**Hand-over note: visit to a farm hygiene contractor**

The customer disinfects poultry houses and stores between batches, and builds its own field equipment. It wants a tracked disinfection fogging robot: a radio-controlled mist blower that works inside while the operator stands outside. It will build 40 a year in a general metal workshop, and its depots repair with hand tools and a forklift.

What it must do:
- Carry 300 L of disinfectant, plus at least 15 L each of rinse water and hand-wash water.
- Throw mist 25 m in still air, and empty the tank within an hour.
- Aim by remote control over 200° from side to side, and from 15° below level to 60° above.
- Spray five tankfuls a day on farms without mains power, without refuelling or recharging the sprayer.
- Drive at 2 km/h or more, turn on the spot on dry concrete with full tanks, and climb a 1 in 7 ramp straight on. It must hold there if its power fails.

Limits:
- Pass a doorway 1.4 m wide and 2.3 m high with the outlet pointing ahead and level.
- Fit a trailer bed 2.6 m long, and weigh no more than 900 kg empty.
- Work outdoors and in the wet from 0 to 40 °C, with electrics to IP54.
- Use 12 V, as in the customer's vans.
- Guard openings to ISO 13857.
- Stop both driving and spraying on loss of radio or at a stop button.

A depot must be able to return a broken machine to work the next day, ideally by swapping what failed.

Money: parts and labour under €18,000 a machine, with tooling for the whole product under €30,000. Processes and suppliers are open.

The designer's answer:

**Power for a day without a socket**

I start with the air, because it sets the power. I plan on 1.9 m³/s, an estimate to be tested. A main outlet with a 190 mm throat and a side outlet of 124 mm give 0.040 m² together, so the air leaves at about 47 m/s. A free round jet slows roughly as 6 × speed × bore / distance: 6 × 47 × 0.19 / 25 leaves 2 m/s at 25 m, enough to carry fine drops. I allow 9 kW for the fan and 2 kW for the liquid pump.

Seven 0.8 mm tips at 30 bar pass about 8 L/min (7 × 0.5 mm² × 77 m/s, halved for the swirl), so 300 L lasts 37 minutes. Five tankfuls take 3.1 hours and 34 kWh. A battery at 150 Wh/kg would weigh about 230 kg and take a large part of the €18,000. Petrol does the same work with some 16 L (34 kWh × 0.35 kg/kWh / 0.75 kg/L), so the sprayer gets a 22 L tank.

One engine for everything would need about 19 kW, and a fan drive across the joint between carrier and sprayer. I choose two: a 10.4 kW single for the tracks and a 13.4 kW twin for fan and pump. Each half then has its own power, and a depot can swap the broken one. The sprayer stands on its own fork-pocket skid, held by eight M12 bolts.

**Getting 300 L through the door**

A tank above the engine would raise the liquid and take the height that the outlet needs. I put it beside the engine: 391 mm wide, 1,160 long and 929 high, with a foot under the engine's plate and a notch for two small tanks of nearly 20 L each. Inside its 10 mm walls that leaves about 345 L. The tracks stand under the skid, 750 mm over their outer edges.

The three tanks, hood and barrel are rotationally moulded HDPE. It resists the usual diluted disinfectants (the customer must still name his), and five rotational moulds suit 40 a year where injection tools would not. Nearly everything else I design is laser-cut, folded, sawn or turned, then welded or bolted, with no castings to tool.

**Turning on the spot**

With all tanks full I reckon on 1,100 kg. The ground contact is 1.05 m long and the tracks are 0.57 m apart. At a friction of 0.8, each track needs 0.8 × 10.8 kN × 1.05 / (4 × 0.57) = 4.0 kN. At the sprocket's 115 mm pitch radius that is 460 N m, or about 490 with rolling drag.

A 315 cm³ orbital motor on each sprocket gives 610 N m at the 160 bar relief: 142 bar after line losses makes 712 N m in theory, less the motor's own losses. It needs no gearbox. An electric drive would need a large reduction in the same narrow space. The two braked motors, each 245 mm long, just fit tail to tail between flanges 500 mm apart.

Both pump sections, 12.1 cm³ together, would ask 31 N m at 160 bar, and the engine peaks at 28. So the small section unloads above 100 bar. The demand then stays near 20 N m, or 24 with losses and the alternator, against 26 rated; the spot turn needs only some 130 bar. Travel is 56 rpm × 0.72 m, or 2.4 km/h. The ramp asks about 120 N m a track, rolling drag included. Spring-applied brakes of 600 N m hold the machine when pressure goes.

Two 80 × 80 × 4 cross members join the track beams. Each end carries about 2.2 kN at 135 mm, which gives 11 MPa. A spot turn's side force and thrust add about 22 (2.2 kN at 158 mm, 2 kN at 135), and the steel yields at 235, so strength is easy. Side sway is the harder matter, and a slanted 4 mm brace from each cross member to its deck tube takes it. A 152 mm opening in each brace passes the hoses. The sprocket plate is 450 HB wear steel, bolted on so that it can be renewed alone.

**Air and liquid through a turning head**

The fan is a welded 400 mm impeller in a sheet-steel scroll. At 3,400 rpm each blade pulls outward with 7.3 kN (0.44 kg at 0.13 m), so a front ring ties the free ends and the roots are welded to the hub. The fan and pump need 31 N m before belt losses, and the twin gives 33 continuously. That is too close for an estimate: the fan's power must be measured, and a larger fan pulley fitted if it asks more. It drives through a centrifugal clutch and two belts. Rubber mounts would let the belt centres wander, so the engine is bolted to a rigid bed on four M16 jacks, which also tension the belts.

The scroll's outlet rises into a slewing ring of 200 mm bore. Air, liquid hose and tilt lead all pass up its middle, so the liquid needs no rotary joint. The two head axes share one type of worm gearmotor, 10 N m and self-locking:
- **Pan:** 144 teeth on 18 give 65 N m after losses and 220° in 21 s. The turret asks mainly friction, and a few N m more on a slope.
- **Tilt:** 100 teeth on 18 give 50 N m. The barrel, arms and nozzles are about 6 kg at 0.35 m, or 20 N m.

Absolute encoders tell the controller both angles at power-up.

**Wet places, hot places and wires**

The sprayer's frame is galvanised because disinfectant will drip on it; the carrier is painted. A steel wall parts the petrol tank from the belts. A shield closes in silencer, clutch and belts, and lets hot air out on the left. The fan's inlet has 7.5 mm slots 90 mm ahead of the impeller.

Each half has its own battery and a controller board in an IP65 box. The stop button centres the valves, which sets the brakes, and cuts both engines. Loss of radio does the same, but leaves the drive engine running.

**Putting it together**

The undercarriage is welded and painted, then gets its wheels and motors. The tracks go on with the idlers drawn in. The engine and tower follow. The sprayer is built separately, with the hood last, lifted onto the deck, shimmed in its 3 mm side gaps and bolted. To part the halves again, a fitter removes eight bolts and unplugs the loom, whose plugs aren't in the model yet; no oil or liquid hose crosses the joint.

**Where it stands against the brief**

- **Liquid:** 300 L met, with about 345 L brimful; both small tanks met, nearly 20 L each against 15.
- **Throw, and emptying within an hour:** to be tested; I calculate 37 minutes.
- **Aim:** met by calculation; 220° and −20 to +70° exceed the range. On top of the turret's base the pressure regulator would stand in the barrel's way in the last 60° to the right, and keep it 5° up there. So it hangs 180 mm lower on a ribbed bracket, within reach from the front. At −15° the side outlet's lowest edge is 570 × sin 15° + 255 × cos 15° = 394 mm below the tilt axis, or 1,456 mm above the floor. It passes the strap over the tank by about 18 mm and the regulator's lever by over 30, and stays ahead of the hood. The tank is a moulding, so the first machine must confirm the 18 mm. In those 60° the controller stops the barrel at −15°; in the last 10°, which the brief doesn't ask for, it keeps it at least 5° up, above the hood. The regulator's bypass enters the tank below the full level, so a fitter plugs that hose before changing the regulator on a full tank.
- **Day's fuel:** met by calculation, about 16 L of 22; the twin's alternator recharges its battery.
- **Speed, spot turn, ramp and holding:** met by calculation at 1,100 kg (2.4 km/h against 2; 490 N m of 610 to turn); stability on the ramp is to be tested.
- **Doorway:** met, about 1.19 m wide and 1.98 m high against 1.4 and 2.3. The tilt motor and its lead overhang the left side.
- **Trailer:** met, 2.30 m of 2.6 with the barrel ahead.
- **Empty mass:** about 700 kg estimated, to be weighed.
- **12 V:** met by both batteries and every load.
- **IP54 and 0 to 40 °C:** to be tested; the head gearmotors need most attention, and must be ordered with an IP class.
- **Guards:** the fan inlet meets ISO 13857, with 90 mm behind its slots where 20 is asked; the complete machine is to be assessed.
- **Stop functions:** provided, to be tested.
- **Next-day repair:** served by the split, to be timed.
- **Cost and tooling:** not costed; parts, labour and moulds must be priced before release. Petrol power, five rotational moulds, shared gearmotors and welded sheet serve them.

One more margin is thin. I estimate the lowest side resonance with full tanks near 11 Hz, while track links pass at up to 9.3 Hz (0.67 m/s over 72 mm). The first machine must be driven full at every speed before the frame is released.

design.py (build123d, millimetres) builds the pieces and their assembly, and ends with product, the parts list, where each made piece names the folder of its shop programs. Its other words: bodies: what moves as one, the first standing still; joins: how the copies of a body hold; joints: a tree, each at 0 in the pose drawn; couples: gears, screws, belts and cables; rolls: how it runs on the floor; cables: drawn only; order: each copy with the way it comes from, and how far; show: about six seconds of the product at work; along: threaded on before the wire is fixed; slings: cloth or cord fast to two bodies; carries: the load of its use; yearly: how many are made in a year; spec: the ratings, loads, sizes and flows of such a product; drives: what moves each axis; tools: tool points with their payload; tolerances: datums, sizes and fits that matter, by piece. Part 1 of 6:

FILE: design.py
"""Tracked disinfection fogging robot: a 300 L mist blower on a radio-controlled hydraulic carrier."""

import math
from functools import cache

from build123d import *


# x runs to the robot's right, y forward from the tank's rear face, z up from the floor.
SIDES = (1, -1)
CLEAR = {3: 3.4, 4: 4.5, 5: 5.5, 6: 6.6, 8: 9, 10: 11, 12: 13.5, 16: 17.5}  # ISO 273 medium
NUT_H = {5: 4.7, 6: 5.2, 8: 6.8, 10: 8.4, 12: 10.8, 16: 14.8}  # ISO 4032
RIVET_NUTS = {6: (9, 15), 8: (11, 17), 12: (16, 18)}  # hole and length
WASHERS = {6: (6.4, 12, 1.6), 8: (8.4, 16, 1.6), 10: (10.5, 20, 2), 12: (13, 24, 2.5)}  # ISO 7089
LEAD = 0.5  # lead-in chamfer
PRESS = 0.02  # a bearing's seat, N7, is so much under its ring
PLATE, PLATE_BEND = 6, 8  # carrier plate and its inside radius
SHEET, THIN, HEAVY = 3, 2, 20
VENT = 12

# Rubber track 180 x 72 x 43 and its wheels
TRACK_X, TRACK_W, LINK, LINKS, SPROCKET_TEETH = 285, 180, 72, 43, 10
RUN_R, IDLER_R, CARCASS, TRACK_T, HORN = 108, 84, 22, 42, 18  # sprocket and idler on the running face
AXLE_Z = RUN_R + TRACK_T
IDLER_Y, WHEELBASE = -30, 1224
SPROCKET_Y = IDLER_Y + WHEELBASE
ROLLER_YS, ROLLER_Z, ROLLER_W = (141, 477, 813), 100, 124
ROLLER_R = ROLLER_Z - TRACK_T
WAIST_R, WAIST_W = 34, 60  # room for the track's guide horns
B6204, B6205 = (20, 47, 14), (25, 52, 15)  # bore, outside, width
AXLE_D, AXLE_THREAD, SPACER_D, SPACER_L = 20, 24, 28, 18
SEAL_W, SEAL_GRIP = 7, 0.2  # DIN 3760 AS lip seals shut in each wheel's grease
HUB_D, IDLER_HUB_W = 70, 84

# Track beam
BEAM_W, BEAM_TOP, BEAM_BOTTOM = 160, 215, 55
BEAM_IN = BEAM_W / 2 - PLATE
BEAM_PLAY = 0.7  # a side, for the idler's fork: there the walls are free, and 1.2 kN of its bolts' pull springs them in
ROLLER_PLAY = 0.3  # a side, where the webs set the walls
BEAM_REAR = -80  # the tail is so short that the track's horns pass it
WEB_Y, NOSE_R = (110, 1050), 88
CLAMP_YS = (-21, 21)  # idler clamp bolts about the axle
IDLER_WASHER = (10.5, 25, 4)  # DIN 7349: it bridges the slot
TAKE_UP = (-10, 50)  # the idler goes back to take up wear, and forward to let the track off
TENSION_Z, YOKE_Y, BULKHEAD_Y, TENSION_L = 185, 90, 185, 120
SPANNER_WAY = (206, 297, 85, 185)  # window in the inner wall: 33 degrees of swing over the screw's whole travel
PAD = 10  # webs and track slide
MOTOR_X, MOTOR_L, MOTOR_PAD = 250, 245, 12  # each motor's flange stands inside its beam, so that two braked motors fit tail to tail
MOTOR_WEB_Y, MOTOR_PAD_HALF = 1110, (58, 72)
MOTOR_PILOT, MOTOR_BOLTS, MOTOR_SHAFT = 82.55, 106.4, 32  # SAE A flange
MOTOR_PORTS, BRAKE_PORT, PORT_REACH = [(s * 18, -130) for s in SIDES], (0, -215), 68
HUB_Z, HUB_SEAT = (10, 103), 63  # sprocket hub and the end of its keyed bore, from the motor's flange
HUB_FLANGE_Z, HUB_FLANGE_D, HUB_FLANGE_T, HUB_NOSE = TRACK_X + HEAVY / 2 - MOTOR_X, 124, 12, 64
SPROCKET_PCD, SPROCKET_SCREWS = 100, 5
HUB_BEARING_Z, HUB_WASHER = HUB_Z[1] - SEAL_W - B6205[2], 4
STUB_D, STUB_T, STUB_PCD = 112, 8, 88
STUB_WAY, STUB_HOLE = 40, 14  # the stub floats 2 each way: its bearing centres it on the motor's shaft, then it is bolted tight

# Chassis and deck
CROSS_YS, CROSS, CROSS_Z = (380, 900), 80, 158
CHASSIS_X, CHASSIS_T = 150, 8
DECK_YS, DECK_W, DECK_Z, SKID_Z = (100, 1122), 80, 377, 437
BRACE_YS, BRACE_T, BRACE_SLOPE = (240, 980), 4, 38  # from each cross member up to its deck tube, against side sway
BRACE_Z, BRACE_WAY = (CROSS_Z + CROSS / 2 + DECK_Z) / 2, 152  # their middle, and the hoses' way through it
HOSE_SHIFT, HOSE_CREST, HOSE_DIVE = 75, (830, 340), 60  # the motors' hoses move over to the middle, and rise to dive through the front brace
SKID_X, SKID_L, FORK_W, FORK_H = 492, 1160, 160, 70
TAB_BOLTS, TAB_BOLT_Z, TAB_W = (-22, 22), 470, 90
TAB_X, TAB_SLOT = SKID_X + SHEET, (15, 21)  # the skid comes down with 3 a side, and is shimmed
RISER_Y = DECK_YS[1] + DECK_W / 2
BUMPER_Y, BUMPER_W, BUMPER_H = 1500, 100, 60
BED_Z, BED_X, BED_Y = 346, (-405, 346), (-465, -50)  # top of the engine plate
LIP_H, LIP_SLOTS = 50, [(10, 180), (215, 310)]

# Tower
TOWER_X, TOWER_TOP, TOWER_REAR, TOWER_FRONT, TOWER_EDGE = 340, 1115, -372, -72, -312
FOOT_T, FOOT_TOP = 10, 590
TOWER_BOLTS = [(y, z) for y in (-268, -174, -80) for z in (378, 562)]
PANEL_KNEE, PANEL_FOOT = 1003, (-338, 925)
PANEL_SCREWS = [(s * 318, z) for s in SIDES for z in (1096, 1022)]
OIL_Y, OIL_Z = (-300, -76), 935  # oil tank
SUCTION_AT, FILLER_AT, RETURN_AT, DRAIN_AT = (-235, -255), (-268, -166), (-90, -145), (180, -115)
BAFFLE_Y, BAFFLE_END, BAFFLE_H = -188, 240, 150  # the oil goes 800 round its end from return to suction
STANDPIPE, DROP_D, DROP_L = 22, 30, 140  # the suction draws above the sludge, and the return ends 95 under the oil
HATCH, HATCH_RIM = (-296, -54, -270, -106), 24  # cleaning opening
GASKET_T, GASKET_FITTED = 2, 1.6
PORT, BOSS_D, BOSS_SPIGOT, BOSS_H = 27, 44, 36, 20  # ISO 6149-1 port M27 x 2
PORT_CONE, PORT_STUD_L = (29.4, 3.1, 15), 16  # the O-ring's seat: width, depth and angle
COOLER_AT, COOLER_BOLTS = (145, -345), (-95, 95)
STOP_AT, STOP_SCREWS = (-172, -334), (-24, 24)
LAMP_AT, LAMP_SCREWS, LAMP_LEAD = (22, 1080), (78, 151), (-42, 1026)
RECEIVER_AT, RECEIVER_SCREWS = (-172, 685), [(u, v) for u in (-68, 68) for v in (-55, 55)]
KEY_AT, KEY_SCREWS = (-262, 825), [(0, -26), (0, 26)]
RELAY_AT, RELAY_SCREWS = (-205, 450), [(-40, 0), (40, 0)]
VALVE_AT, VALVE_BOLTS = (-165, 695), [(u, v) for u in (-55, 55) for v in (-35, 35)]
VALVE_PORTS, VALVE_REACH = [(0, -30), (45, -30), (45, 25)], 128  # from the two pumps, and return: away from the silencer
SCREEN_X, SCREEN_Y, SCREEN_DROP = (-140, 110), (-312, -228), 16  # between the silencer and the oil tank's floor

# Drive engine, batteries and control boxes
ENGINE_AT = (140, -250, 485)  # crank axis on the take-off face
ENGINE_FEET = [(x, y) for x in (-106, 106) for y in (-145, -45)]
CRANK_D, CRANK_KEY = 25.4, 6.35  # 1 inch shaft
BELL_L, BELL_PCD, PUMP_BOLTS = 92, 127, [(-36, -26), (36, 26)]
BOX_AT, BOX_W, BOX_D, BOX_H = (-272, -392), 236, 142, 230  # battery box
BOX_SCREWS = [(s * (BOX_W / 2 + 20), 15) for s in SIDES]
BATTERY_SIZES, BATTERY_H = ((187, 127), (242, 175)), 175
BAR_BOLTS = ([(-104, 0), (104, 0)], [(-96, 0), (96, 0)])  # the rods of each battery's clamp
CASE_L, CASE_W, CASE_H, CASE_EARS = 170, 130, 55, (-94, 94)  # control box
BOARD_L, BOARD_W, BOARD_T, BOARD_Z = 130, 100, 1.6, 12
BOARD_HOLES = [(x, y) for x in (-60, 60) for y in (-45, 45)] + [(0, -45)]
LID_SCREWS = [(x, y) for x in (-77, 77) for y in (-57, 57)]
GLANDS, GLAND_Z, TERMINAL_Y = (-45, -15, 15, 45), 38, 44
CASE_AT, CASE_Z = (-215, -205), 1230  # the carrier's on the engine plate, the sprayer's on the fan's outlet

# Skid and tanks
FLOOR_T, NUT_ROOM = 4, 20
FLOOR_Z = SKID_Z + FORK_H + FLOOR_T
BEARER_YS, BEARER_W, ZINC_VENT, LOOM_AT = (100, 600, 1140), 40, 14, (-100, 790)
FLOOR_DRAINS, FLOOR_DRAIN = [(-235, 42), (-40, 336)], 24  # in the fuel bay and the pump bay
TANK_X, TANK_H, TANK_WALL, TANK_R = (105, 496), 929, 10, 20
RECESS, RECESS_SLOPE = 6, 40
STEP_X, STEP_Y, STEP_H = 20, 640, 329  # the tank's low part under the hood
NOTCH_X, NOTCH_Y, NOTCH_Z = 296, 767, 331  # seat of the two small tanks
RINSE_H, SMALL_WALL, SMALL_R = 292, 5, 14
SMALL_W, SMALL_L, WASH_H = TANK_X[1] - NOTCH_X, SKID_L - NOTCH_Y, TANK_H - NOTCH_Z - RINSE_H
NECK_LEAN, NECK_Y, NECK_IN, NECK_DOWN, NECK_HOLE = 32, 48, 42, 34, 36
STRAP_Y, STRAP_W, STRAP_T, GROOVE, GROOVE_R = 1010, 16, 3, 4, 16
STRAP_FOOT_X, STRAP_FOOT_Z, STRAP_SCREW_Z = 88, 8, 470  # the foot is drawn down on a rubber buffer
STRAP_BEND = 7.5  # at the bar's middle
LID_AT, LID_HOLE, LID_D = (320, 420), 196, 240
CAP_AT, CAP_HOLE, CAP_D = (402, 165), 64, 106
TIES, TIE_WASHER, TIE_L = [(y, 376) for y in range(85, 600, 162)], 2, 400  # rods that keep the tank's sides from bulging
NOTCH_TIES, NOTCH_TIE_L = [(y, z) for z in (408, 690) for y in (860, 1075)], 210  # these hold the small tanks
TUNNEL_R, TUNNEL_DRAFT, TUNNEL_WASHER, TANK_PARTING = 28, 1.5, 100, 250  # they pass moulded tunnels that tie the walls there
TIE_SEAT, TIE_SLEEVE, TIE_BORE = 22, 16, 10  # each long rod lies dry in a tube; wide washers keep the load off its welds
FLUTE_YS, FLUTE_Z, FLUTE_R, FLUTE_DEEP = (166, 328, 490, 690), (410, 880), 36, 22  # stiffen the wall beside the hood
INSERT_FLANGE, INSERT_T, INSERT_L, INSERT_THREAD, INSERT_ROOM = 44, 4, 16, 16, 50
SIGHT_X, SIGHT_ZS, SIGHT_HOLE, SIGHT_D, SIGHT_OFF, SIGHT_GROOVE = 462, range(110, 765, 218), 12, 11, 8, 4
TANK_BOLTS = [(x, y) for x in (170, 290) for y in (220, 940)]
SUMP_X, SUMP_Y, SUMP_DEEP = (168, 282), (700, 840), 71  # hangs through the skid's floor
SUMP_OUTLET, SUMP_HOLE = (205, -37), 32  # in its front wall
BYPASS_AT, OUTLET_HOLE = (967, 630), 26  # in the tank's left wall, below the regulator
SMALL_OUTLET = (60, 42)  # in the small tanks' front walls

# Engine stand and hood
STAND_Z, STAND_YS, STAND_X = 850, (22, 650), (-485, 10)
STAND_FLANGE, STAND_BOLT_Y = 46, 30
STAND_BOLTS = [(x, STAND_YS[0] + STAND_BOLT_Y) for x in (-400, -60)]
HOOD_X, HOOD_LEAN, HOOD_WALL, HOOD_R, HOOD_L = (-510, 99), (4.5, 1), 5, 75, 840
HOOD_KNEE, HOOD_BROW, HOOD_CREST = 180, (112, 598), (600, 666)
HOOD_MID = sum(HOOD_X) / 2
HOOD_BOLTS, HOOD_LIP = [(-492, 150), (-492, 750)], 42  # two hooks hold the rear lip; a spanner frees it (ISO 14120)
HOOD_VENT, HOOD_BAY = (445, 690, 140, 530), (-286, 430, 715)  # hot air leaves its left side, and its lip passes the tail pipe
HOOD_PANEL, PANEL_RISE, PANEL_SLOPE = (-160, 160, -105, 215), 5, 25  # raised field round the handle
RIB_XS, RIB_T, RIB_H = (-374, -8), 8, 25
TWIN_X, RAIL_W, RAIL_Y = -190, 40, (230, 695)  # two rails carry the twin's jacks to the fuel wall and the front stand
RAIL_XS = [TWIN_X - s * 168 for s in SIDES]
VENT_WINDOWS = (80, 260, 14, 260), (90, 250, 80, 250)  # air the fuel bay from the left and the right
SIDE_X, SIDE_WINDOW = 8 - SKID_X, (335, 625, 22, 300)  # left wall of the stand and its service window
COVER_SCREWS = [(y, z) for y in (322, 638) for z in (60, 260)]
SUCTION_WAY, PRESSURE_WAY, STARTER_WAY = (-100, 588), (-285, 805), (-60, 735)  # through the front stand
FUEL_WALL_Y = 312  # parts the petrol from the belts, the leads and the engine's air
RAIL_BOLTS = [(x, y + STAND_BOLT_Y) for y in (FUEL_WALL_Y, STAND_YS[1]) for x in RAIL_XS]
RUN_BOX_AT = (-415, 776)  # the twin's relays, on the front stand above the battery
LEADS_WAY, RELAY_WAY, FUEL_WAY = (-62, 575), (-45, 750), (-405, 170)  # through the stand plate
HOSE_WAY, TILT_LEAD_WAY = (965, 1235), (1020, 1330)  # into the fan's outlet
GROMMET = 8  # its hole is so much wider than its bore
MESH_V, MESH_HALF, MESH_T, MESH_PITCH = (55, 342), (192, 165), 1.5, 22  # up the hood's rear slope
MESH_SCREWS = [(s * u, v) for s in SIDES for u, v in ((203, 75), (183, 305))]
HANDLE_Y, HANDLE_SCREWS = 320, (-100, 100)

# The twin's cooling air: in at the mesh, through a duct to its blower, over fins and silencer, out at the shield's slots
INTAKE_V, INTAKE_HALF, INTAKE_Y, INTAKE_LOW = (52, 340), 162, 158, 85
FOAM_W, FOAM_T, FOAM_FITTED = 20, 16, 11
INTAKE_LEG = (90, 157)
INTAKE_SCREWS = [(14, y) for y in (104, 142)]  # from each cheek
SHIELD_X, SHIELD_Y, SHIELD_H, SHIELD_FOOT = (-455, 29), (440, 700), 515, 23
SHIELD_LIP_Z, SHIELD_LIP_W = (10, 410), (32, 11)  # a tapered lip shuts the way from the hood's window round the shield's rear edge
BELT_SCREEN_Y, BELT_SCREEN_Z = 496, 326  # a shelf in the shield, between the silencer and the belts
SHIELD_SCREWS = [(x, y) for x in (SHIELD_X[0] - 14, SHIELD_X[1] + 14) for y in (470, 630)]

# Fan and its drive
FAN_X, FAN_Z, SCROLL_Y, SCROLL_T = -165, 790, (900, 1114), 4
SPIRAL = (272, 252, 228)  # from the fan's axis to the scroll's floor, right wall and roof
DRAIN, SCROLL_DRAINS = 10, [(FAN_X - 24, y) for y in (SCROLL_Y[0] + 12, SCROLL_Y[1] - 12)]
EYE_GAP, EYE_LAP = 4, 6  # the inlet's spigot in the impeller's eye
IMPELLER_R, EYE_R, BLADES, DISC_Y, BLADE_W = 200, 150, 8, 918, 154
INLET_PCD, INLET_SCREWS = 418, 8
GRILLE_R, GRILLE_OFF, GRILLE_SLOT, GRILLE_SPOKES = 195, 50, 7.5, 8
FAN_SHAFT_Y, FAN_SHOULDERS, FAN_JOURNAL, FAN_SEAT, FAN_KEY_L = (539, 975), (603, 906), 30, 25, 45
FAN_HUB_D, FAN_HUB_L, UNIT_BOLTS = 60, 70, (-45.25, 45.25)
SLEEVE_D, SLEEVE_L = 50, 196
FAN_KEY_YS = (FAN_SHOULDERS[0] - 32, FAN_SHOULDERS[1] + FAN_HUB_L / 2)
END_THREAD = 20
SCROLL_BOLTS, FOOT_W, FOOT_L = [(x, y) for x in (-462, -310, -40) for y in (SCROLL_Y[0] - 26, SCROLL_Y[1] + 26)], 52, 42
STAY_XS, STAY_W, STAY_BOLTS = (-490, 88), 104, [(62, 750), (90, 750)]  # two stays tie the scroll's walls to the stand plate
STAY_HOLE = 11  # takes up the welds' scatter
TWIN_AT = (TWIN_X, 490, 1070)
JACK_Z, JACK_T = 920, 12  # top of the engine's rigid bed; it first resonates above 70 Hz, and the twin turns at 57 at most
JACK_TRAVEL = (-15, 25)  # down to fit the belts, up to tension them
JACKS = [(x, y) for x in RAIL_XS for y in (255, 500)]
TWIN_FEET = [(x, y) for x in (-115, 115) for y in (-215, -55)]
SILENCER_AT, TAIL_END = (75, 190), -289  # from the twin's take-off face
HARNESS_AT = (162, -280, 0)  # the twin's plug: magneto, fuel solenoid, starter solenoid and earth
ACTUATOR_AT, ACTUATOR_SCREWS = (92, -262, 168), [(-42, 0), (42, 0)]  # throttle on the right, choke on the left
BELT_YS, PUMP_BELT_Y = (548, 563), 588
FAN_PULLEY, DRIVE_PULLEY, PUMP_PULLEY = 125, 80, 160  # SPA datum diameters
PUMP_AT, PUMP_FEET = (FAN_X - 175, 560, 650), [(x, y) for x in (-70, 70) for y in (-190, -50)]
PUMP_SLIDE = (-20, 10)  # slots in its foot, to fit and tension its belt
FUEL_AT, FUEL_BOLTS = (-235, 200), [(x, y) for x in (-212, 212) for y in (-70, 70)]
FILL_AT, FILL_Z, FILL_D, FILL_WALL, FILL_BEND = (-400, -68), 765, 38, 4, 45  # the petrol's filler stands in the open, behind the hood
FILL_SPIGOT, FILL_TAIL, FILL_FLANGE, FILL_WAY = (70, 108), 36, 80, 74
BATTERY_AT = (-357, 762)  # in the open bay ahead of the stand: it slides out to the left
SELECTOR_AT, SELECTOR_BOLTS = (160, SKID_Z + FORK_H / 2), [(-46, 20), (46, -20)]  # on the front bearer, below the tank's floor
SELECTOR_WAY = 34  # for its hose from the sump

# Turret
PAN_AT, PAN, TILT = (-378, sum(SCROLL_Y) / 2), 55, 8  # heading from +x, and elevation
BASE_Z, OUTLET_W, AIR_D = 1520, SCROLL_Y[1] - SCROLL_Y[0], 200
SLEW_H, SLEW_STEP, SLEW_SEAT, SLEW_PCDS, SLEW_RACE, SLEW_D = 23, 3, 14, (221, 262), 240, 280  # slewing ring
SLEW_PILOTS, PILOT_H = (206, 246), 4  # its spigots centre it in the base, and the ring gear on it
MODULE, RING_TEETH, WHEEL_TEETH, PINION_TEETH, GEAR_T, BACKLASH = 2, 144, 100, 18, 15, 0.2
RING_BORE, RING_RECESS = SLEW_RACE, PILOT_H + 1
PAN_CENTRES = MODULE * (RING_TEETH + PINION_TEETH) / 2
TILT_CENTRES = MODULE * (WHEEL_TEETH + PINION_TEETH) / 2
PINION_Z, PINION_HUB, PINION_BORE, PINION_HOLE = (12, 28, 42), 28, 12, 44  # from the gearmotor's face
SET_SCREW_Z = (PINION_Z[0] + PINION_Z[1]) / 2
GEARMOTOR_EARS = [(-26, -36), (48, 12), (-14, 42)]
COLLAR_R, COLLAR_END, COLLAR_H = 152, (226, 70), 37
COLLAR_DRAINS = [(-141, 0), (0, -141), (0, 141), (280, 0)]
REGULATOR_AT, REGULATOR_BOLTS, SOLENOID_AT = (-70, 990), [(38, -45), (38, 45)], (-175, 1106)
REGULATOR_DROP, BRACKET_X, BRACKET_W = 180, (-64, 55), 116  # it hangs below the barrel's sweep
SOLENOID_SCREWS = (-25, 25)
GAUGE_AT = (122, 163, -32)  # from the regulator
TABLE_Z = BASE_Z + SLEW_STEP + SLEW_H + GEAR_T + PLATE
PIVOT_H, TABLE_R, CHEEK_BASE = 283, COLLAR_R + 4, 108
NEAR_CHEEK, NEAR_T, FAR_CHEEK, ARM_Y, ARM_W = -124, 8, 135, 126, 58
PIVOT_D, PIVOT_L = 12, 10  # sleeve on the near pivot's screw
GUARD_R, GUARD_FOOT, GUARD_Y = 113, (62, 55), 191
CHEEK_HALF, CHEEK_KNEE = 72, 130
GREASE_R, GREASE_TURNS = 100, (160, 172)  # two screws in the far cheek; the wheel's teeth are greased through their holes
GUARD_POSTS = [(-68, 185), (68, 185), (0, 35)]
POST_D, POST_PILOT, POST_L, POST_THREAD = 16, 10, GUARD_Y - FAR_CHEEK - PLATE, 16  # the posts locate the tilt motor's plate
POST_WASHER = (6.4, 17, 3)  # DIN 7349
WHEEL_Y, WHEEL_T, TILT_JOURNAL, TILT_SEAT, TILT_BUSH, TILT_BOSS = 154, 20, 30, 25, 34, 50
TILT_SHOULDER = WHEEL_Y - ARM_Y
STOP_PIN_R, STOP_PIN_TURN, TILT_RANGE, PAN_SWEEP = 70, -25, (-20, 70), 220
PAN_STOPS, STOP_D, STOP_L = ((-63, 63), 160), 12, 25  # pins that meet the collar's nose 3 degrees past the sweep
SPIGOT_R, SPIGOT_H, DUCT_R, DUCT_BEND, CUFF = 104, 60, 111, 180, 38
SPIGOT_WAY = (35, 11)  # angle and height at which the tilt motor's lead leaves the air way
BEAD, BEAD_L, CLAMP_W = 3, 9, 24  # hose beads on spigot and barrel

# Barrel, along its axis from the tilt pivot
BARREL_X, BARREL_R, THROAT_R, MOUTH_R, BARREL_WALL = (190, 672), 123, 100, 108, 5
THROAT_X, TEE_X, TEE_TURN = 590, 420, 150  # the hose comes through the wall on the far side
WALL_WASHER, WALL_WASHER_FITTED = (12, 18, 3), 2.2  # rubber, on each side of the curved wall
STEM_THREAD, NOSE_D, NOSE_L, O_RING = 18, 9, 11, (6.5, 1.5)  # the elbow's nose seals in the tee's plain bore
BAND_X, BAND_SCREWS = (244, 280), (135, 215)
BAND_SLIT, LUG_H = 12, 22  # the band is a clamp, slit underneath: it takes the moulding's 1%
BRANCH_END, BRANCH_DIP, BRANCH_R = (570, -178), 26, 68
TRIM_T, MOUTH_BAND, MOUTH_SCREWS = 1.5, (648, 688), (90, 210, 330)
HOOP_D, HOOP_WALL, NOZZLES, NOZZLE_HOLE = 12, 1.5, 6, 5
HOOP_R, HOOP_X, HOOP_JOINT = MOUTH_R - HOOP_D / 2, MOUTH_BAND[1] - 2, 60
SIDE_BAND, SIDE_SCREWS, JET_T = (-22, 30), (60, 300), 4
BAND_MID, MOUTH_SCREW_X, SIDE_SCREW_X = sum(BAND_X) / 2, MOUTH_BAND[0] + 11, SIDE_BAND[0] + 11
MOUTH_PLAY, BRANCH_PLAY = 1.3, 0.9  # a side, off the moulding, which holds 1% of its diameter
SEAM = 0.4  # gap in a rolled band, closed by its weld


# ---------------------------------------------------------------- features that the pieces are built from

ADD, CUT, KEEP = Mode.ADD, Mode.SUBTRACT, Mode.INTERSECT
UP, DOWN, RIGHT, LEFT, FORE, AFT = (0, 0, 1), (0, 0, -1), (1, 0, 0), (-1, 0, 0), (0, 1, 0), (0, -1, 0)


def polar(r, angle):
    return r * math.cos(math.radians(angle)), r * math.sin(math.radians(angle))


def ring_of(d, count, start=0):
    return [polar(d / 2, start + k * 360 / count) for k in range(count)]


def about(centre, spots):
    return [(centre[0] + u, centre[1] + v) for u, v in spots]


# Bolt circles
STUB_BOLTS, BELL_BOLTS = ring_of(STUB_PCD, 4, 45), ring_of(BELL_PCD, 4, 45)
SPROCKET_BOLTS = ring_of(SPROCKET_PCD, SPROCKET_SCREWS, 180 / SPROCKET_SCREWS)
INLET_HOLES = ring_of(INLET_PCD, INLET_SCREWS, 22.5)
SLEW_INNER = ring_of(SLEW_PCDS[0], 4, 30) + ring_of(SLEW_PCDS[0], 4, 60)  # eight of twelve places: the others lie over the outlet's walls
SLEW_OUTER = ring_of(SLEW_PCDS[1], 4, 45) + ring_of(SLEW_PCDS[1], 2)  # six of eight places: the others lie under the cheeks
FILL_SCREWS = ring_of(FILL_FLANGE - 12, 3, 60)
GREASE_HOLES = about((0, PIVOT_H), [polar(GREASE_R, turn) for turn in GREASE_TURNS])


def sketch_plane(axis, at):
    """Square to x the sketch is in y, z; square to y in x, z; square to z in x, y."""
    return {"x": Plane.YZ.offset(at), "y": Plane.XZ.offset(-at), "z": Plane.XY.offset(at)}[axis]


def push(sketch, axis, a, b, mode):
    extrude(sketch, amount=b - a, dir={"x": RIGHT, "y": FORE, "z": UP}[axis], mode=mode)


def outline(corners):
    """A face from corners (u, v) or (u, v, radius)."""
    points, turns = [Vector(*c[:2]) for c in corners], []
    for k, p in enumerate(points):
        a, b = (points[k - 1] - p).normalized(), (points[(k + 1) % len(points)] - p).normalized()
        r, half = (corners[k][2] if len(corners[k]) > 2 else 0), math.radians(a.get_angle(b)) / 2
        turns.append((p + a * (r / math.tan(half)), p + (a + b).normalized() * (r / math.sin(half) - r),
                      p + b * (r / math.tan(half))) if r else (p,))
    with BuildSketch() as face:
        with BuildLine():
            for turn, following in zip(turns, turns[1:] + turns[:1]):
                if len(turn) == 3:
                    ThreePointArc(*turn)
                if (following[0] - turn[-1]).length > 1e-6:
                    Line(turn[-1], following[0])
        make_face()
    return face.sketch


def loop(a, ra, b, rb):
    """A face round two circles, as a belt lies."""
    way = math.degrees(math.atan2(b[1] - a[1], b[0] - a[0]))
    spread = math.degrees(math.acos((ra - rb) / math.dist(a, b)))
    first = about(a, [polar(ra, way + turn) for turn in (spread, 180, -spread)])
    second = about(b, [polar(rb, way + turn) for turn in (-spread, 0, spread)])
    with BuildSketch() as face:
        with BuildLine():
            ThreePointArc(*first)
            Line(first[2], second[0])
            ThreePointArc(*second)
            Line(second[2], first[0])
        make_face()
    return face.sketch


def prism(axis, a, b, shape, mode=ADD):
    """Extrudes a face, or a list of corners, from a to b."""
    face = outline(shape) if isinstance(shape, list) else shape
    with BuildSketch(sketch_plane(axis, a)) as sketch:
        add(face)
    push(sketch.sketch, axis, a, b, mode)


def arc_slots(radii, width, spokes, spoke_w):
    """Rings of slots between spokes."""
    with BuildSketch(mode=Mode.PRIVATE) as slots:
        for r in radii:
            gap = math.degrees((spoke_w + width) / 2 / r)
            with BuildLine(mode=Mode.PRIVATE) as arc:
                CenterArc((0, 0), r, gap, 360 / spokes - 2 * gap)
            with PolarLocations(0, spokes):
                SlotArc(arc.edges()[0], width)
    return slots.sketch


def rods(axis, a, b, d, spots=((0, 0),), mode=ADD):
    with BuildSketch(sketch_plane(axis, a)) as sketch:
        with Locations(*spots):
            Circle(d / 2)
    push(sketch.sketch, axis, a, b, mode)


def holes(axis, a, b, d, spots=((0, 0),)):
    rods(axis, a, b, d, spots, CUT)


def oblong(u0, u1, v0, v1, r=0):
    return [(u0, v0, r), (u1, v0, r), (u1, v1, r), (u0, v1, r)]


def block(x0, x1, y0, y1, z0, z1, r=0, grow=0, at=Location(), mode=ADD):
    """A box with all edges rounded by r; grow offsets it."""
    with BuildPart() as box:
        with Locations(((x0 + x1) / 2, (y0 + y1) / 2, (z0 + z1) / 2)):
            Box(x1 - x0 + 2 * grow, y1 - y0 + 2 * grow, z1 - z0 + 2 * grow)
        if r + grow > 0:
            fillet(box.edges(), r + grow)
    add(at * box.part, mode=mode)


def peg(a, b, d, mode=ADD):
    """A cylinder from point to point."""
    way = Vector(b) - Vector(a)
    with BuildSketch(Plane(origin=a, z_dir=way)) as sketch:
        Circle(d / 2)
    extrude(sketch.sketch, amount=way.length, mode=mode)


def turned(profile, axis="z", at=Location(), mode=ADD):
    """Revolves corners (radius, position along the axis[, fillet])."""
    with BuildPart() as body:
        face = outline(profile)
        with BuildSketch({"z": Plane.XZ, "y": Plane.XY, "x": Plane(origin=(0, 0, 0), x_dir=FORE, z_dir=DOWN)}[axis]):
            add(face)
        revolve(axis={"x": Axis.X, "y": Axis.Y, "z": Axis.Z}[axis])
    add(at * body.part, mode=mode)


def fold(axis, a, b, path, t, r):
    """Bent sheet: path is one face, the thickness lies to its left, r is the inside radius unless a corner has its own."""
    points = [Vector(*p[:2]) for p in path]
    ways = [(q - p).normalized() for p, q in zip(points, points[1:])]
    near, far = [], []
    for k, p in enumerate(points):
        before, after = ways[max(k - 1, 0)], ways[min(k, len(ways) - 1)]
        q = p + Vector(UP).cross(before + after) * (t / (1 + before.dot(after)))
        inside, left = (path[k][2] if len(path[k]) > 2 else r), before.cross(after).Z > 0
        bent = 0 < k < len(ways)
        near.append((p.X, p.Y, (inside + t * left) * bent))
        far.append((q.X, q.Y, (inside + t * (not left)) * bent))
    prism(axis, a, b, near + far[::-1])


def box_tube(axis, a, b, w, h, wall):
    """Cold-formed hollow section, EN 10219."""
    prism(axis, a, b, oblong(-w / 2, w / 2, -h / 2, h / 2, 2 * wall))
    prism(axis, a, b, oblong(-w / 2 + wall, w / 2 - wall, -h / 2 + wall, h / 2 - wall, wall), CUT)


def rolled_band(r, t, a, b, seam=SEAM):
    """A band about z, r inside, with its seam toward -y."""
    gap = math.degrees(seam / r)
    with BuildSketch(Plane.XZ.rotated((0, 0, gap / 2 - 90))) as section:
        with Locations((r + t / 2, (a + b) / 2)):
            Rectangle(t, b - a)
    revolve(section.sketch, Axis.Z, 360 - gap)


def radial_holes(d, r0, r1, z, angles, at=Location()):
    for angle in angles:
        peg(*((at * Pos(*polar(r, angle), z)).position for r in (r0, r1)), d, CUT)


def keyway(bore, w, depth, a, b, at=Location()):
    """DIN 6885 slot in a hub about z, toward +x."""
    block(0, bore / 2 + depth, -w / 2, w / 2, a, b, at=at, mode=CUT)


def key_shape(w, length):
    return oblong(-w / 2, w / 2, -length / 2, length / 2, w / 2)


def gear_face(teeth):
    """Involute teeth of 20 degrees, one of them on +x, with the root that the hob leaves."""
    pitch = MODULE * teeth / 2
    base, tip, root = pitch * math.cos(math.radians(20)), pitch + MODULE, pitch - 1.25 * MODULE
    involute = lambda r: math.tan(math.acos(min(base / r, 1))) - math.acos(min(base / r, 1))
    half = lambda r: math.degrees((math.pi * MODULE / 2 - BACKLASH) / (2 * pitch) + involute(pitch) - involute(r))
    low = max(base, root + 0.35 * MODULE)
    foot = min(half(low) + math.degrees(0.28 * MODULE / root), 170 / teeth)
    knee = root + 0.11 * MODULE
    flank = [(root, foot), (knee, half(low) + 0.4 * (foot - half(low))), (low, half(low)), ((low + tip) / 2, half((low + tip) / 2)),
             (tip, half(tip))]
    arc, line, edges = Edge.make_three_point_arc, Edge.make_line, []
    for k in range(teeth):
        at = k * 360 / teeth
        rise, fall = [polar(r, at - a) for r, a in flank], [polar(r, at + a) for r, a in flank[::-1]]
        edges += [arc(*rise[:3]), arc(*rise[2:]), line(rise[-1], fall[0]), arc(*fall[:3]), arc(*fall[2:]),
                  line(fall[-1], polar(root, at + 360 / teeth - foot))]
    return Face(Wire(edges))


def sleeve(bore, d, a, b):
    """Profile of a ring with broken edges."""
    r, R = bore / 2, d / 2
    return [(r + LEAD, a), (R - LEAD, a), (R, a + LEAD), (R, b - LEAD), (R - LEAD, b), (r + LEAD, b), (r, b - LEAD), (r, a + LEAD)]


# ---------------------------------------------------------------- standard parts

ACROSS_FLATS = {5: 8, 6: 10, 8: 13, 10: 16, 12: 18, 16: 24}


def hexagon(flats, a, b):
    with BuildSketch(Plane.XY.offset(a)) as sketch:
        RegularPolygon(flats / 2, 6, major_radius=False)
    extrude(sketch.sketch, amount=b - a)


def key_socket(flats, top, depth):
    with BuildSketch(Plane.XY.offset(top)) as sketch:
        RegularPolygon(flats / 2, 6, major_radius=False)
    extrude(sketch.sketch, amount=-depth, mode=CUT)


def shank(d, length):
    turned([(0, 0), (d / 2, 0), (d / 2, 0.6 - length), (d / 2 - 0.6, -length), (0, -length)])


@cache
def make_hex_bolt(d, length):
    with BuildPart() as part:
        hexagon(ACROSS_FLATS[d], 0, {6: 4, 8: 5.3, 10: 6.4, 12: 7.5, 16: 10}[d])
        shank(d, length)
    return part.part


@cache
def make_cap_screw(d, length):
    head, key = {3: (5.5, 2.5), 4: (7, 3), 5: (8.5, 4), 6: (10, 5), 8: (13, 6), 12: (18, 10)}[d]
    with BuildPart() as part:
        rods("z", 0, d, head)
        key_socket(key, d, 0.55 * d)
        shank(d, length)
    return part.part


@cache
def make_button_screw(d, length):
    head, high, key = {4: (7.6, 2.2, 2.5), 5: (9.5, 2.75, 3), 6: (10.5, 3.3, 4), 8: (14, 4.4, 5)}[d]
    with BuildPart() as part:
        turned([(0, 0), (head / 2, 0), (head / 2, 0.3 * high), (0.38 * head, 0.72 * high), (0.21 * head, high), (0, high)])
        key_socket(key * 0.85, high, 0.6 * high)
        shank(d, length)
    return part.part


@cache
def make_set_screw(d, length):
    with BuildPart() as part:
        shank(d, length)
        key_socket(d / 2, 0, 0.4 * length)
    return part.part


@cache
def make_nut(d, lock=False):
    high, collar = NUT_H[d], 0.3 * d * lock
    with BuildPart() as part:
        hexagon(ACROSS_FLATS[d], 0, high)
        if lock:
            rods("z", high, high + collar, 0.88 * ACROSS_FLATS[d])
        holes("z", 0, high + collar, d)
    return part.part


@cache
def make_rod(d, length):
    with BuildPart() as part:
        shank(d, length)
    return part.part


@cache
def make_ring(bore, d, width):
    """Washers, rivet nuts and bearing rings."""
    with BuildPart() as part:
        rods("z", 0, width, d)
        holes("z", 0, width, bore)
    return part.part


def make_inner_ring(size):
    return make_ring(size[0], size[0] + 8.6, size[2])


def make_outer_ring(size):
    return make_ring(size[0] + 9.2, size[1], size[2])


@cache
def make_key(w, high, length):
    """DIN 6885 A: along z, standing on x = 0."""
    with BuildPart() as part:
        prism("x", 0, high, key_shape(w, length))
    return part.part


@cache
def make_bush(bore, d, length, flange, t):
    with BuildPart() as part:
        turned([(bore / 2 + 0.1, -t), (flange / 2, -t), (flange / 2, 0), (d / 2, 0), (d / 2, length), (bore / 2 + 0.1, length)])
    return part.part


@cache
def make_grommet(bore, t):
    """In a sheet from z = 0 to -t."""
    r, R = bore / 2, (bore + GROMMET) / 2
    with BuildPart() as part:
        turned([(r, 2), (R + 2, 2), (R + 2, 0), (R, 0), (R, -t), (R + 2, -t), (R + 2, -t - 2), (r, -t - 2)])
    return part.part


def make_o_ring(bore, cord):
    with BuildPart() as part:
        Torus((bore + cord) / 2, cord / 2)
    return part.part


def make_lip_seal(shaft, d):  # its lip is drawn into the shaft
    r, R = shaft / 2, d / 2
    with BuildPart() as part:
        turned([(R, 0), (R, SEAL_W), (r + 1, SEAL_W), (r + 1, 3.5), (r - SEAL_GRIP, 2), (r + 1, 1), (r + 3, 1), (r + 3, SEAL_W - 2),
                (R - 2, SEAL_W - 2), (R - 2, 0)])
    return part.part


# ---------------------------------------------------------------- tracks

CORD = LINK * SPROCKET_TEETH / (2 * math.pi) - RUN_R  # the steel cords lie so far outside the running face
TRACK_WHEELS = [((WHEELBASE, 0), RUN_R), ((ROLLER_YS[0] - IDLER_Y, ROLLER_Z - AXLE_Z), ROLLER_R), ((0, 0), IDLER_R)]


@cache
def track_edges(out):
    """Arcs and lines round sprocket, rear roller and idler, so far outside the running face."""
    pairs = list(zip(TRACK_WHEELS, TRACK_WHEELS[1:] + TRACK_WHEELS[:1]))
    leaves = [math.degrees(math.atan2(b[1] - a[1], b[0] - a[0]) + math.acos((ra - rb) / math.dist(a, b))) for (a, ra), (b, rb) in pairs]
    edges = []
    for k, ((a, ra), (b, rb)) in enumerate(pairs):
        wrapped = (leaves[k - 1] - leaves[k]) % 360
        arc = about(a, [polar(ra + out, leaves[k] + share * wrapped) for share in (1, 0.5, 0)])
        edges += [Edge.make_three_point_arc(*arc), Edge.make_line(arc[2], *about(b, [polar(rb + out, leaves[k])]))]
    return edges


def track_station(link):
    """On the running face after so many links from the foot of the sprocket: y along the track, z outward."""
    edges = track_edges(CORD)
    length = sum(edge.length for edge in edges)
    left = (edges[0].length + link * length / LINKS) % length
    for edge in edges:
        if left <= edge.length:
            point, way = edge @ (left / edge.length), edge % (left / edge.length)
            return Pos(0, point.X, point.Y) * Rot(math.degrees(math.atan2(way.Y, way.X)), 0, 0) * Pos(0, 0, -CORD)
        left -= edge.length


@cache
def make_track():
    edge = TRACK_W / 2
    run = lambda out: Face(Wire(track_edges(out)))
    with BuildPart() as lug:
        prism("z", CARCASS - 8, TRACK_T + 2, [(15, 6), (edge, -32), (edge, -6), (15, 30)])
        prism("y", -40, 40, [(edge - 34, TRACK_T + 3), (edge + 1, CARCASS + 6), (edge + 1, TRACK_T + 3)], CUT)
    with BuildPart() as horn:
        prism("x", -6, 6, [(-14, 3), (14, 3), (6, -HORN), (-6, -HORN)])
    with BuildPart() as part:
        prism("x", -edge, edge, run(CARCASS))
        other_hand = mirror(lug.part, Plane.YZ, mode=Mode.PRIVATE)
        add([track_station(k + 0.5) * lug.part for k in range(LINKS)] + [track_station(k) * other_hand for k in range(LINKS)])
        prism("x", -edge, edge, run(TRACK_T), KEEP)
        prism("x", -edge, edge, run(0), CUT)
        add([track_station(k + 0.5) * Pos(s * 20, 0, 0) * horn.part for k in range(LINKS) for s in SIDES])
        with Locations(*[track_station(k) * Pos(0, 0, CARCASS / 2) for k in range(LINKS)]):
            Box(26, 38, CARCASS + 8, mode=CUT)  # windows for the sprocket's teeth
    return part.part


def make_right_beam():
    half, knee = BEAM_W / 2, BEAM_TOP - PLATE - PLATE_BEND
    tail = [(BEAM_REAR + 18, knee, 25), (BEAM_REAR, 168, 25), (BEAM_REAR, 124, 25), (IDLER_Y + 10, 76, 40), (WEB_Y[0], BEAM_BOTTOM, 100)]
    nose = [(SPROCKET_Y - 60, BEAM_BOTTOM), (SPROCKET_Y, AXLE_Z - NOSE_R), (SPROCKET_Y, AXLE_Z + NOSE_R), (WEB_Y[1] + 30, knee, 30)]
    short = [(MOTOR_WEB_Y + PAD, BEAM_BOTTOM, 15), (MOTOR_WEB_Y + PAD, knee, 5)]  # the inner wall ends behind the motor
    with BuildPart() as part:
        fold("y", *WEB_Y, [(half, knee - 20), (half, BEAM_TOP), (-half, BEAM_TOP), (-half, knee - 20)], PLATE, PLATE_BEND)
        prism("x", -half, -BEAM_IN, tail + short)
        prism("x", BEAM_IN, half, tail + nose)
        rods("x", BEAM_IN, half, 2 * NOSE_R, [(SPROCKET_Y, AXLE_Z)])
        holes("x", -half, half, CLEAR[12], [(y, ROLLER_Z) for y in ROLLER_YS])
        rear, front = ((IDLER_Y + y + travel, AXLE_Z) for y, travel in zip(CLAMP_YS, TAKE_UP))
        prism("x", -half, half, loop(rear, CLEAR[10] / 2, front, CLEAR[10] / 2), CUT)
        prism("x", -half, 0, oblong(*SPANNER_WAY, 8), CUT)
        holes("x", 0, half, STUB_WAY, [(SPROCKET_Y, AXLE_Z)])
        holes("x", 0, half, CLEAR[10], about((SPROCKET_Y, AXLE_Z), STUB_BOLTS))
        holes("x", -half, 0, VENT, [(y + 20, CROSS_Z - 25) for y in CROSS_YS])  # drains the cross members
    return part.part


def make_left_beam():
    with BuildPart() as part:
        add(mirror(make_right_beam(), Plane.YZ, mode=Mode.PRIVATE))
    return part.part


def make_motor_pad():  # runs back to the beam's web; motor and sprocket slide into its seat together from the front
    (reach, half), seat_r = MOTOR_PAD_HALF, (MOTOR_PILOT + 0.25) / 2
    rear, step, top = CROSS_YS[1] + PAD / 2 - SPROCKET_Y, WEB_Y[1] + 10 - SPROCKET_Y, BEAM_TOP - PLATE - AXLE_Z
    with BuildPart() as part:
        prism("x", -MOTOR_PAD / 2, MOTOR_PAD / 2,
              [(rear, -20), (step, -half, 60), (reach, -half, 20), (reach, half, 20), (step + 40, half, 30), (step, top), (rear, top)])
        prism("x", -MOTOR_PAD, MOTOR_PAD, loop((0, 0), seat_r, (reach, 0), seat_r), CUT)
        holes("x", -MOTOR_PAD, MOTOR_PAD, 12, [(0, s * MOTOR_BOLTS / 2) for s in SIDES])
    return part.part


def make_motor_web():  # closes a box between pad and inner wall
    half = (MOTOR_X - TRACK_X + BEAM_IN) / 2
    with BuildPart() as part:
        prism("y", -PAD / 2, PAD / 2, oblong(-half, half, 6 - MOTOR_PAD_HALF[1], BEAM_TOP - PLATE - PLATE_BEND - AXLE_Z - 6))
    return part.part


def make_bulkhead():
    top = BEAM_TOP - PLATE - TENSION_Z
    with BuildPart() as part:
        prism("y", 0, HEAVY,
              [(-BEAM_IN, -22), (BEAM_IN, -22), (BEAM_IN, top - 10), (BEAM_IN - 10, top), (10 - BEAM_IN, top), (-BEAM_IN, top - 10)])
        holes("y", 0, HEAVY, 16)
    return part.part


def make_beam_web():  # takes a cross member's moment into both walls
    top = BEAM_TOP - PLATE - TENSION_Z
    with BuildPart() as part:
        prism("y", -PAD / 2, PAD / 2,
              [(-BEAM_IN, -80), (BEAM_IN, -80), (BEAM_IN, top - 10), (BEAM_IN - 10, top), (10 - BEAM_IN, top), (-BEAM_IN, top - 10)])
    return part.part


def make_track_slide():  # carries the upper run
    under = lambda y: AXLE_Z + (IDLER_R + RUN_R) / 2 + (RUN_R - IDLER_R) * y / WHEELBASE - BEAM_TOP - 1
    with BuildPart() as part:
        prism("x", -PAD / 2, PAD / 2, [(-250, 0), (250, 0), (250, 12), (160, under(160), 100), (-160, under(-160), 100), (-250, 12)])
    return part.part


def make_fork_arm():
    reach, rise = YOKE_Y - IDLER_Y, TENSION_Z - AXLE_Z
    with BuildPart() as part:
        prism("x", -HEAVY / 2, HEAVY / 2,
              [(-42, -28, 12), (42, -28, 12), (reach - 30, rise - 20, 20), (reach, rise - 20), (reach, rise + 14), (-42, rise + 14, 30)])
        holes("x", -HEAVY / 2, HEAVY / 2, AXLE_D + 0.4)
        holes("x", -HEAVY / 2, HEAVY / 2, 10, [(y, 0) for y in CLAMP_YS])
    return part.part


def make_fork_yoke():
    with BuildPart() as part:
        prism("y", 0, HEAVY, oblong(6 - BEAM_IN, BEAM_IN - 6, -20, 14, 2))
    return part.part


def bearing_bore(half, through):
    """Corners of a bore with a seat for a 6204 and its seal at each end, from +z to -z."""
    seat, floor = (B6204[1] - PRESS) / 2, half - SEAL_W - B6204[2]
    end = [(seat + LEAD, half), (seat, half - LEAD), (seat, floor), (through / 2, floor)]
    return end + [(r, -z) for r, z in end[::-1]]


def make_roller():
    half = ROLLER_W / 2
    end = [(ROLLER_R - 2, -half), (ROLLER_R, 2 - half), (ROLLER_R, -WAIST_W / 2), (WAIST_R, -WAIST_W / 2)]
    with BuildPart() as part:
        turned(end + [(r, -z) for r, z in end[::-1]] + bearing_bore(half, 40))
    return part.part


def make_idler_hub():
    half, r = IDLER_HUB_W / 2, HUB_D / 2
    with BuildPart() as part:
        turned([(r - 1, -half), (r, 1 - half), (r, half - 1), (r - 1, half)] + bearing_bore(half, 40))
    return part.part


def axle(half):
    r = AXLE_D / 2
    turned([(0, -half), (r - 1, -half), (r, 1 - half), (r, half - 1), (r - 1, half), (0, half)])


def make_idler_axle():  # slides between the beam's walls
    with BuildPart() as part:
        axle(BEAM_IN - BEAM_PLAY - 0.3)
    return part.part


def make_roller_axle():
    half = BEAM_IN - ROLLER_PLAY
    floor = half - AXLE_THREAD
    with BuildPart() as part:
        axle(half)
        for s in SIDES:
            turned([(0, s * half), (6, s * half), (6, s * floor), (5.1, s * floor), (5.1, s * (floor - 6)), (0, s * (floor - 9))], mode=CUT)
    return part.part


def make_wheel_spacer():  # the seal runs on it
    with BuildPart() as part:
        turned(sleeve(AXLE_D + 0.1, SPACER_D, 0, SPACER_L))
    return part.part


def make_idler_disc():
    with BuildPart() as part:
        rods("z", -HEAVY / 2, HEAVY / 2, 2 * IDLER_R)
        holes("z", -HEAVY / 2, HEAVY / 2, HUB_D + 0.3)
    return part.part


def make_sprocket():  # a wear part, bolted to its hub
    tooth = [(RUN_R - 5, -18), (RUN_R + 18, -7, 4), (RUN_R + 18, 7, 4), (RUN_R - 5, 18)]
    face = outline(tooth)
    with BuildPart() as part:
        with BuildSketch():
            Circle(RUN_R)
            with PolarLocations(0, SPROCKET_TEETH):
                add(face)
        extrude(amount=HEAVY / 2, both=True)
        holes("z", -HEAVY / 2, HEAVY / 2, HUB_D + 0.3)
        holes("z", -HEAVY / 2, HEAVY / 2, 32, ring_of(146, SPROCKET_SCREWS))
        holes("z", -HEAVY / 2, HEAVY / 2, CLEAR[10], SPROCKET_BOLTS)
    return part.part

def make_sprocket_hub():
    (a, b), r, bore, seat = HUB_Z, HUB_D / 2, MOTOR_SHAFT / 2, (B6205[1] - PRESS) / 2
    rim, nose, face, back = HUB_FLANGE_D / 2, HUB_NOSE / 2, HUB_FLANGE_Z, HUB_FLANGE_Z + HUB_FLANGE_T
    with BuildPart() as part:
        turned([(bore + LEAD, a), (r - 1, a), (r, a + 1), (r, face), (rim - 1, face), (rim, face + 1), (rim, back - 1), (rim - 1, back),
                (nose + 2, back), (nose, back + 2), (nose, b - 1), (nose - 1, b), (seat + LEAD, b), (seat, b - LEAD), (seat, HUB_BEARING_Z),
                (22, HUB_BEARING_Z), (22, HUB_SEAT), (bore, HUB_SEAT), (bore, a + LEAD)])
        keyway(MOTOR_SHAFT, 10, 3.3, a, HUB_SEAT)
        holes("z", face, back, 10, SPROCKET_BOLTS)
    return part.part


def make_support_stub():  # the bearing is free to slide along its journal
    journal, neck, end = B6205[0] / 2, -PLATE - 2, MOTOR_X + HUB_BEARING_Z - 3 - TRACK_X - BEAM_W / 2
    with BuildPart() as part:
        turned([(0, end), (journal - 1, end), (journal, end + 2), (journal, neck), (16, neck), (16, 0), (STUB_D / 2, 0),
                (STUB_D / 2, STUB_T - 1), (STUB_D / 2 - 1, STUB_T), (0, STUB_T)])
        holes("z", 0, STUB_T, STUB_HOLE, STUB_BOLTS)
    return part.part


def make_track_motor():
    with BuildPart() as part:
        prism("z", -16, 0, [(0, -76, 14), (58, 0, 46), (0, 76, 14), (-58, 0, 46)])
        rods("z", 0, 6.35, MOTOR_PILOT)
        rods("z", -110, -16, 80)
        prism("z", 60 - MOTOR_L, -110, oblong(-42, 42, -42, 42, 18))
        rods("z", -MOTOR_L, 60 - MOTOR_L, 110)  # disc brake: springs put it on, oil pressure takes it off
        prism("x", 0, 50, oblong(-34, 34, -150, -110, 6))  # port face
        rods("x", 50, PORT_REACH, 24, MOTOR_PORTS)
        rods("x", 50, PORT_REACH, 16, [BRAKE_PORT])
        holes("z", -16, 0, CLEAR[12], [(0, s * MOTOR_BOLTS / 2) for s in SIDES])
        holes("z", -60, 8, 40.1)
        holes("z", -70, -60, 50.1)
    return part.part


def make_track_motor_shaft():
    end = HUB_SEAT - 2
    with BuildPart() as part:
        turned([(0, -69.9), (25, -69.9), (25, -60.1), (20, -60.1), (20, HUB_Z[0]), (MOTOR_SHAFT / 2, HUB_Z[0]),
                (MOTOR_SHAFT / 2, end - 1), (MOTOR_SHAFT / 2 - 1, end), (0, end)])
        holes("z", end - END_THREAD, end, 8)
        prism("x", 10, MOTOR_SHAFT / 2 + 3, [(u, v + (HUB_Z[0] + end) / 2, r) for u, v, r in key_shape(10, 45)])
    return part.part


# ---------------------------------------------------------------- chassis

def make_chassis_plate():
    bed, low = BED_Z - PLATE, CROSS_Z - CROSS / 2 - 25
    rear, front = CROSS_YS
    with BuildPart() as part:
        prism("x", -CHASSIS_T / 2, CHASSIS_T / 2, [
            (BED_Y[0] + 20, bed), (BED_Y[0] + 20, bed - 30, 10), (150, 200, 100), (SPANNER_WAY[1] + 12, 200, 15),
            (rear - 65, low, 15), (rear + 70, low, 30), (rear + 160, 230, 60),
            (front - 200, 230, 60), (front - 65, low + 30, 20), (front - 55, low, 10), (front + 70, low, 30), (1060, 270, 80),
            (RISER_Y, 310, 20), (RISER_Y, DECK_Z), (0, DECK_Z, 10), (BED_Y[1] + 10, bed)])
        for y in CROSS_YS:
            prism("x", -CHASSIS_T, CHASSIS_T,
                  oblong(y - CROSS / 2 - 0.2, y + CROSS / 2 + 0.2, CROSS_Z - CROSS / 2 - 0.2, CROSS_Z + CROSS / 2 + 0.2, 8), CUT)
        holes("x", -CHASSIS_T, CHASSIS_T, 70, [(y, 300) for y in (rear, (rear + front) / 2, front)])
    return part.part


def make_chassis_brace():
    slope, half = math.radians(BRACE_SLOPE), CHASSIS_X - CHASSIS_T / 2
    end = (DECK_Z - BRACE_Z - BRACE_T / 2 * math.cos(slope)) / math.sin(slope)
    with BuildPart() as part:
        prism("z", -BRACE_T / 2, BRACE_T / 2, oblong(-half, half, -end, end))
        holes("z", -BRACE_T, BRACE_T, BRACE_WAY + GROMMET)
    return part.part


def make_cross_member():
    with BuildPart() as part:
        box_tube("x", BEAM_W / 2 - TRACK_X, TRACK_X - BEAM_W / 2, CROSS, CROSS, 4)
    return part.part


def make_deck_tube():
    high = SKID_Z - DECK_Z
    with BuildPart() as part:
        box_tube("x", -TAB_X, TAB_X, DECK_W, high, 4)
        holes("z", -high / 2, 0, VENT, [(s * (SKID_X - 60), 0) for s in SIDES])  # drains
    return part.part


def make_deck_tab():
    top, (high, long) = TAB_BOLT_Z + 24 - DECK_Z, TAB_SLOT
    with BuildPart() as part:
        prism("x", -PLATE / 2, PLATE / 2,
              [(-DECK_W / 2, 0, 8), (DECK_W / 2, 0, 8), (DECK_W / 2, top, 12), (DECK_W / 2 - TAB_W, top, 12), (DECK_W / 2 - TAB_W, 65),
               (-DECK_W / 2, 50)])
        for y in TAB_BOLTS:
            ends = [(y + s * (long - high) / 2, TAB_BOLT_Z - DECK_Z) for s in SIDES]
            prism("x", -PLATE, PLATE, loop(ends[0], high / 2, ends[1], high / 2), CUT)
    return part.part


def make_skid_shim():  # cut in the thickness that the gap asks
    with BuildPart() as part:
        prism("x", -SHEET / 2, SHEET / 2, oblong(-DECK_W / 2, DECK_W / 2, -24, 24, 12))
        holes("x", -SHEET, SHEET, TAB_SLOT[0], [(y, 0) for y in TAB_BOLTS])
    return part.part


def make_bumper_riser():
    with BuildPart() as part:
        prism("y", 0, PLATE, oblong(-BUMPER_W / 2, BUMPER_W / 2, 8, SKID_Z + FORK_H - DECK_Z, 6))
    return part.part


def make_bumper_gusset():
    high = SKID_Z + FORK_H - BUMPER_H - DECK_Z
    with BuildPart() as part:
        prism("x", -PLATE / 2, PLATE / 2, [(0, 8), (10, 8), (80, high - 10), (80, high), (0, high)])
    return part.part


def make_bumper_arm():
    with BuildPart() as part:
        box_tube("y", 0, BUMPER_Y - RISER_Y - PLATE, BUMPER_W, BUMPER_H, 3)
    return part.part


def make_bumper_bar():
    half = SKID_X - BUMPER_W
    with BuildPart() as part:
        box_tube("x", -half, half, 60, 40, 3)
        holes("z", -20, 0, VENT, [(s * (half - 40), 0) for s in SIDES])
    return part.part


def make_engine_plate():
    lip = BED_Y[0] - PLATE - PLATE_BEND
    with BuildPart() as part:
        prism("z", -PLATE, 0,
              [(BED_X[0] - 20, BED_Y[0], 5), (BED_X[1], BED_Y[0], 5), (BED_X[1], BED_Y[1], 5), (-BED_X[1], BED_Y[1], 5),
               (-BED_X[1], TOWER_EDGE, 10), (BED_X[0] - 20, TOWER_EDGE, 5)])
        fold("x", -20, BED_X[1] - 10, [(BED_Y[0] + 20, 0), (lip, 0), (lip, -LIP_H)], PLATE, PLATE_BEND)
        for a, b in LIP_SLOTS:
            prism("y", lip, lip + PLATE, loop((a, 15 - LIP_H), 5, (b, 15 - LIP_H), 5), CUT)
        holes("z", -PLATE, 0, CLEAR[10], about(ENGINE_AT, ENGINE_FEET))
        holes("z", -PLATE, 0, CLEAR[6], about(BOX_AT, BAR_BOLTS[0]))
        holes("z", -PLATE, 0, 6, about(BOX_AT, BOX_SCREWS) + about(CASE_AT, [(x, 0) for x in CASE_EARS]))
        holes("z", -PLATE, 0, 36, [(292, -395)])  # oil drain
    return part.part


def make_tower_foot():
    with BuildPart() as part:
        prism("x", -FOOT_T / 2, FOOT_T / 2, [(-300, BED_Z), (-56, BED_Z), (-56, FOOT_TOP, 15), (-300, FOOT_TOP, 15)])
        holes("x", -FOOT_T, FOOT_T, 10, TOWER_BOLTS)
        holes("x", -FOOT_T, FOOT_T, CLEAR[5], about(RELAY_AT, RELAY_SCREWS))
    return part.part
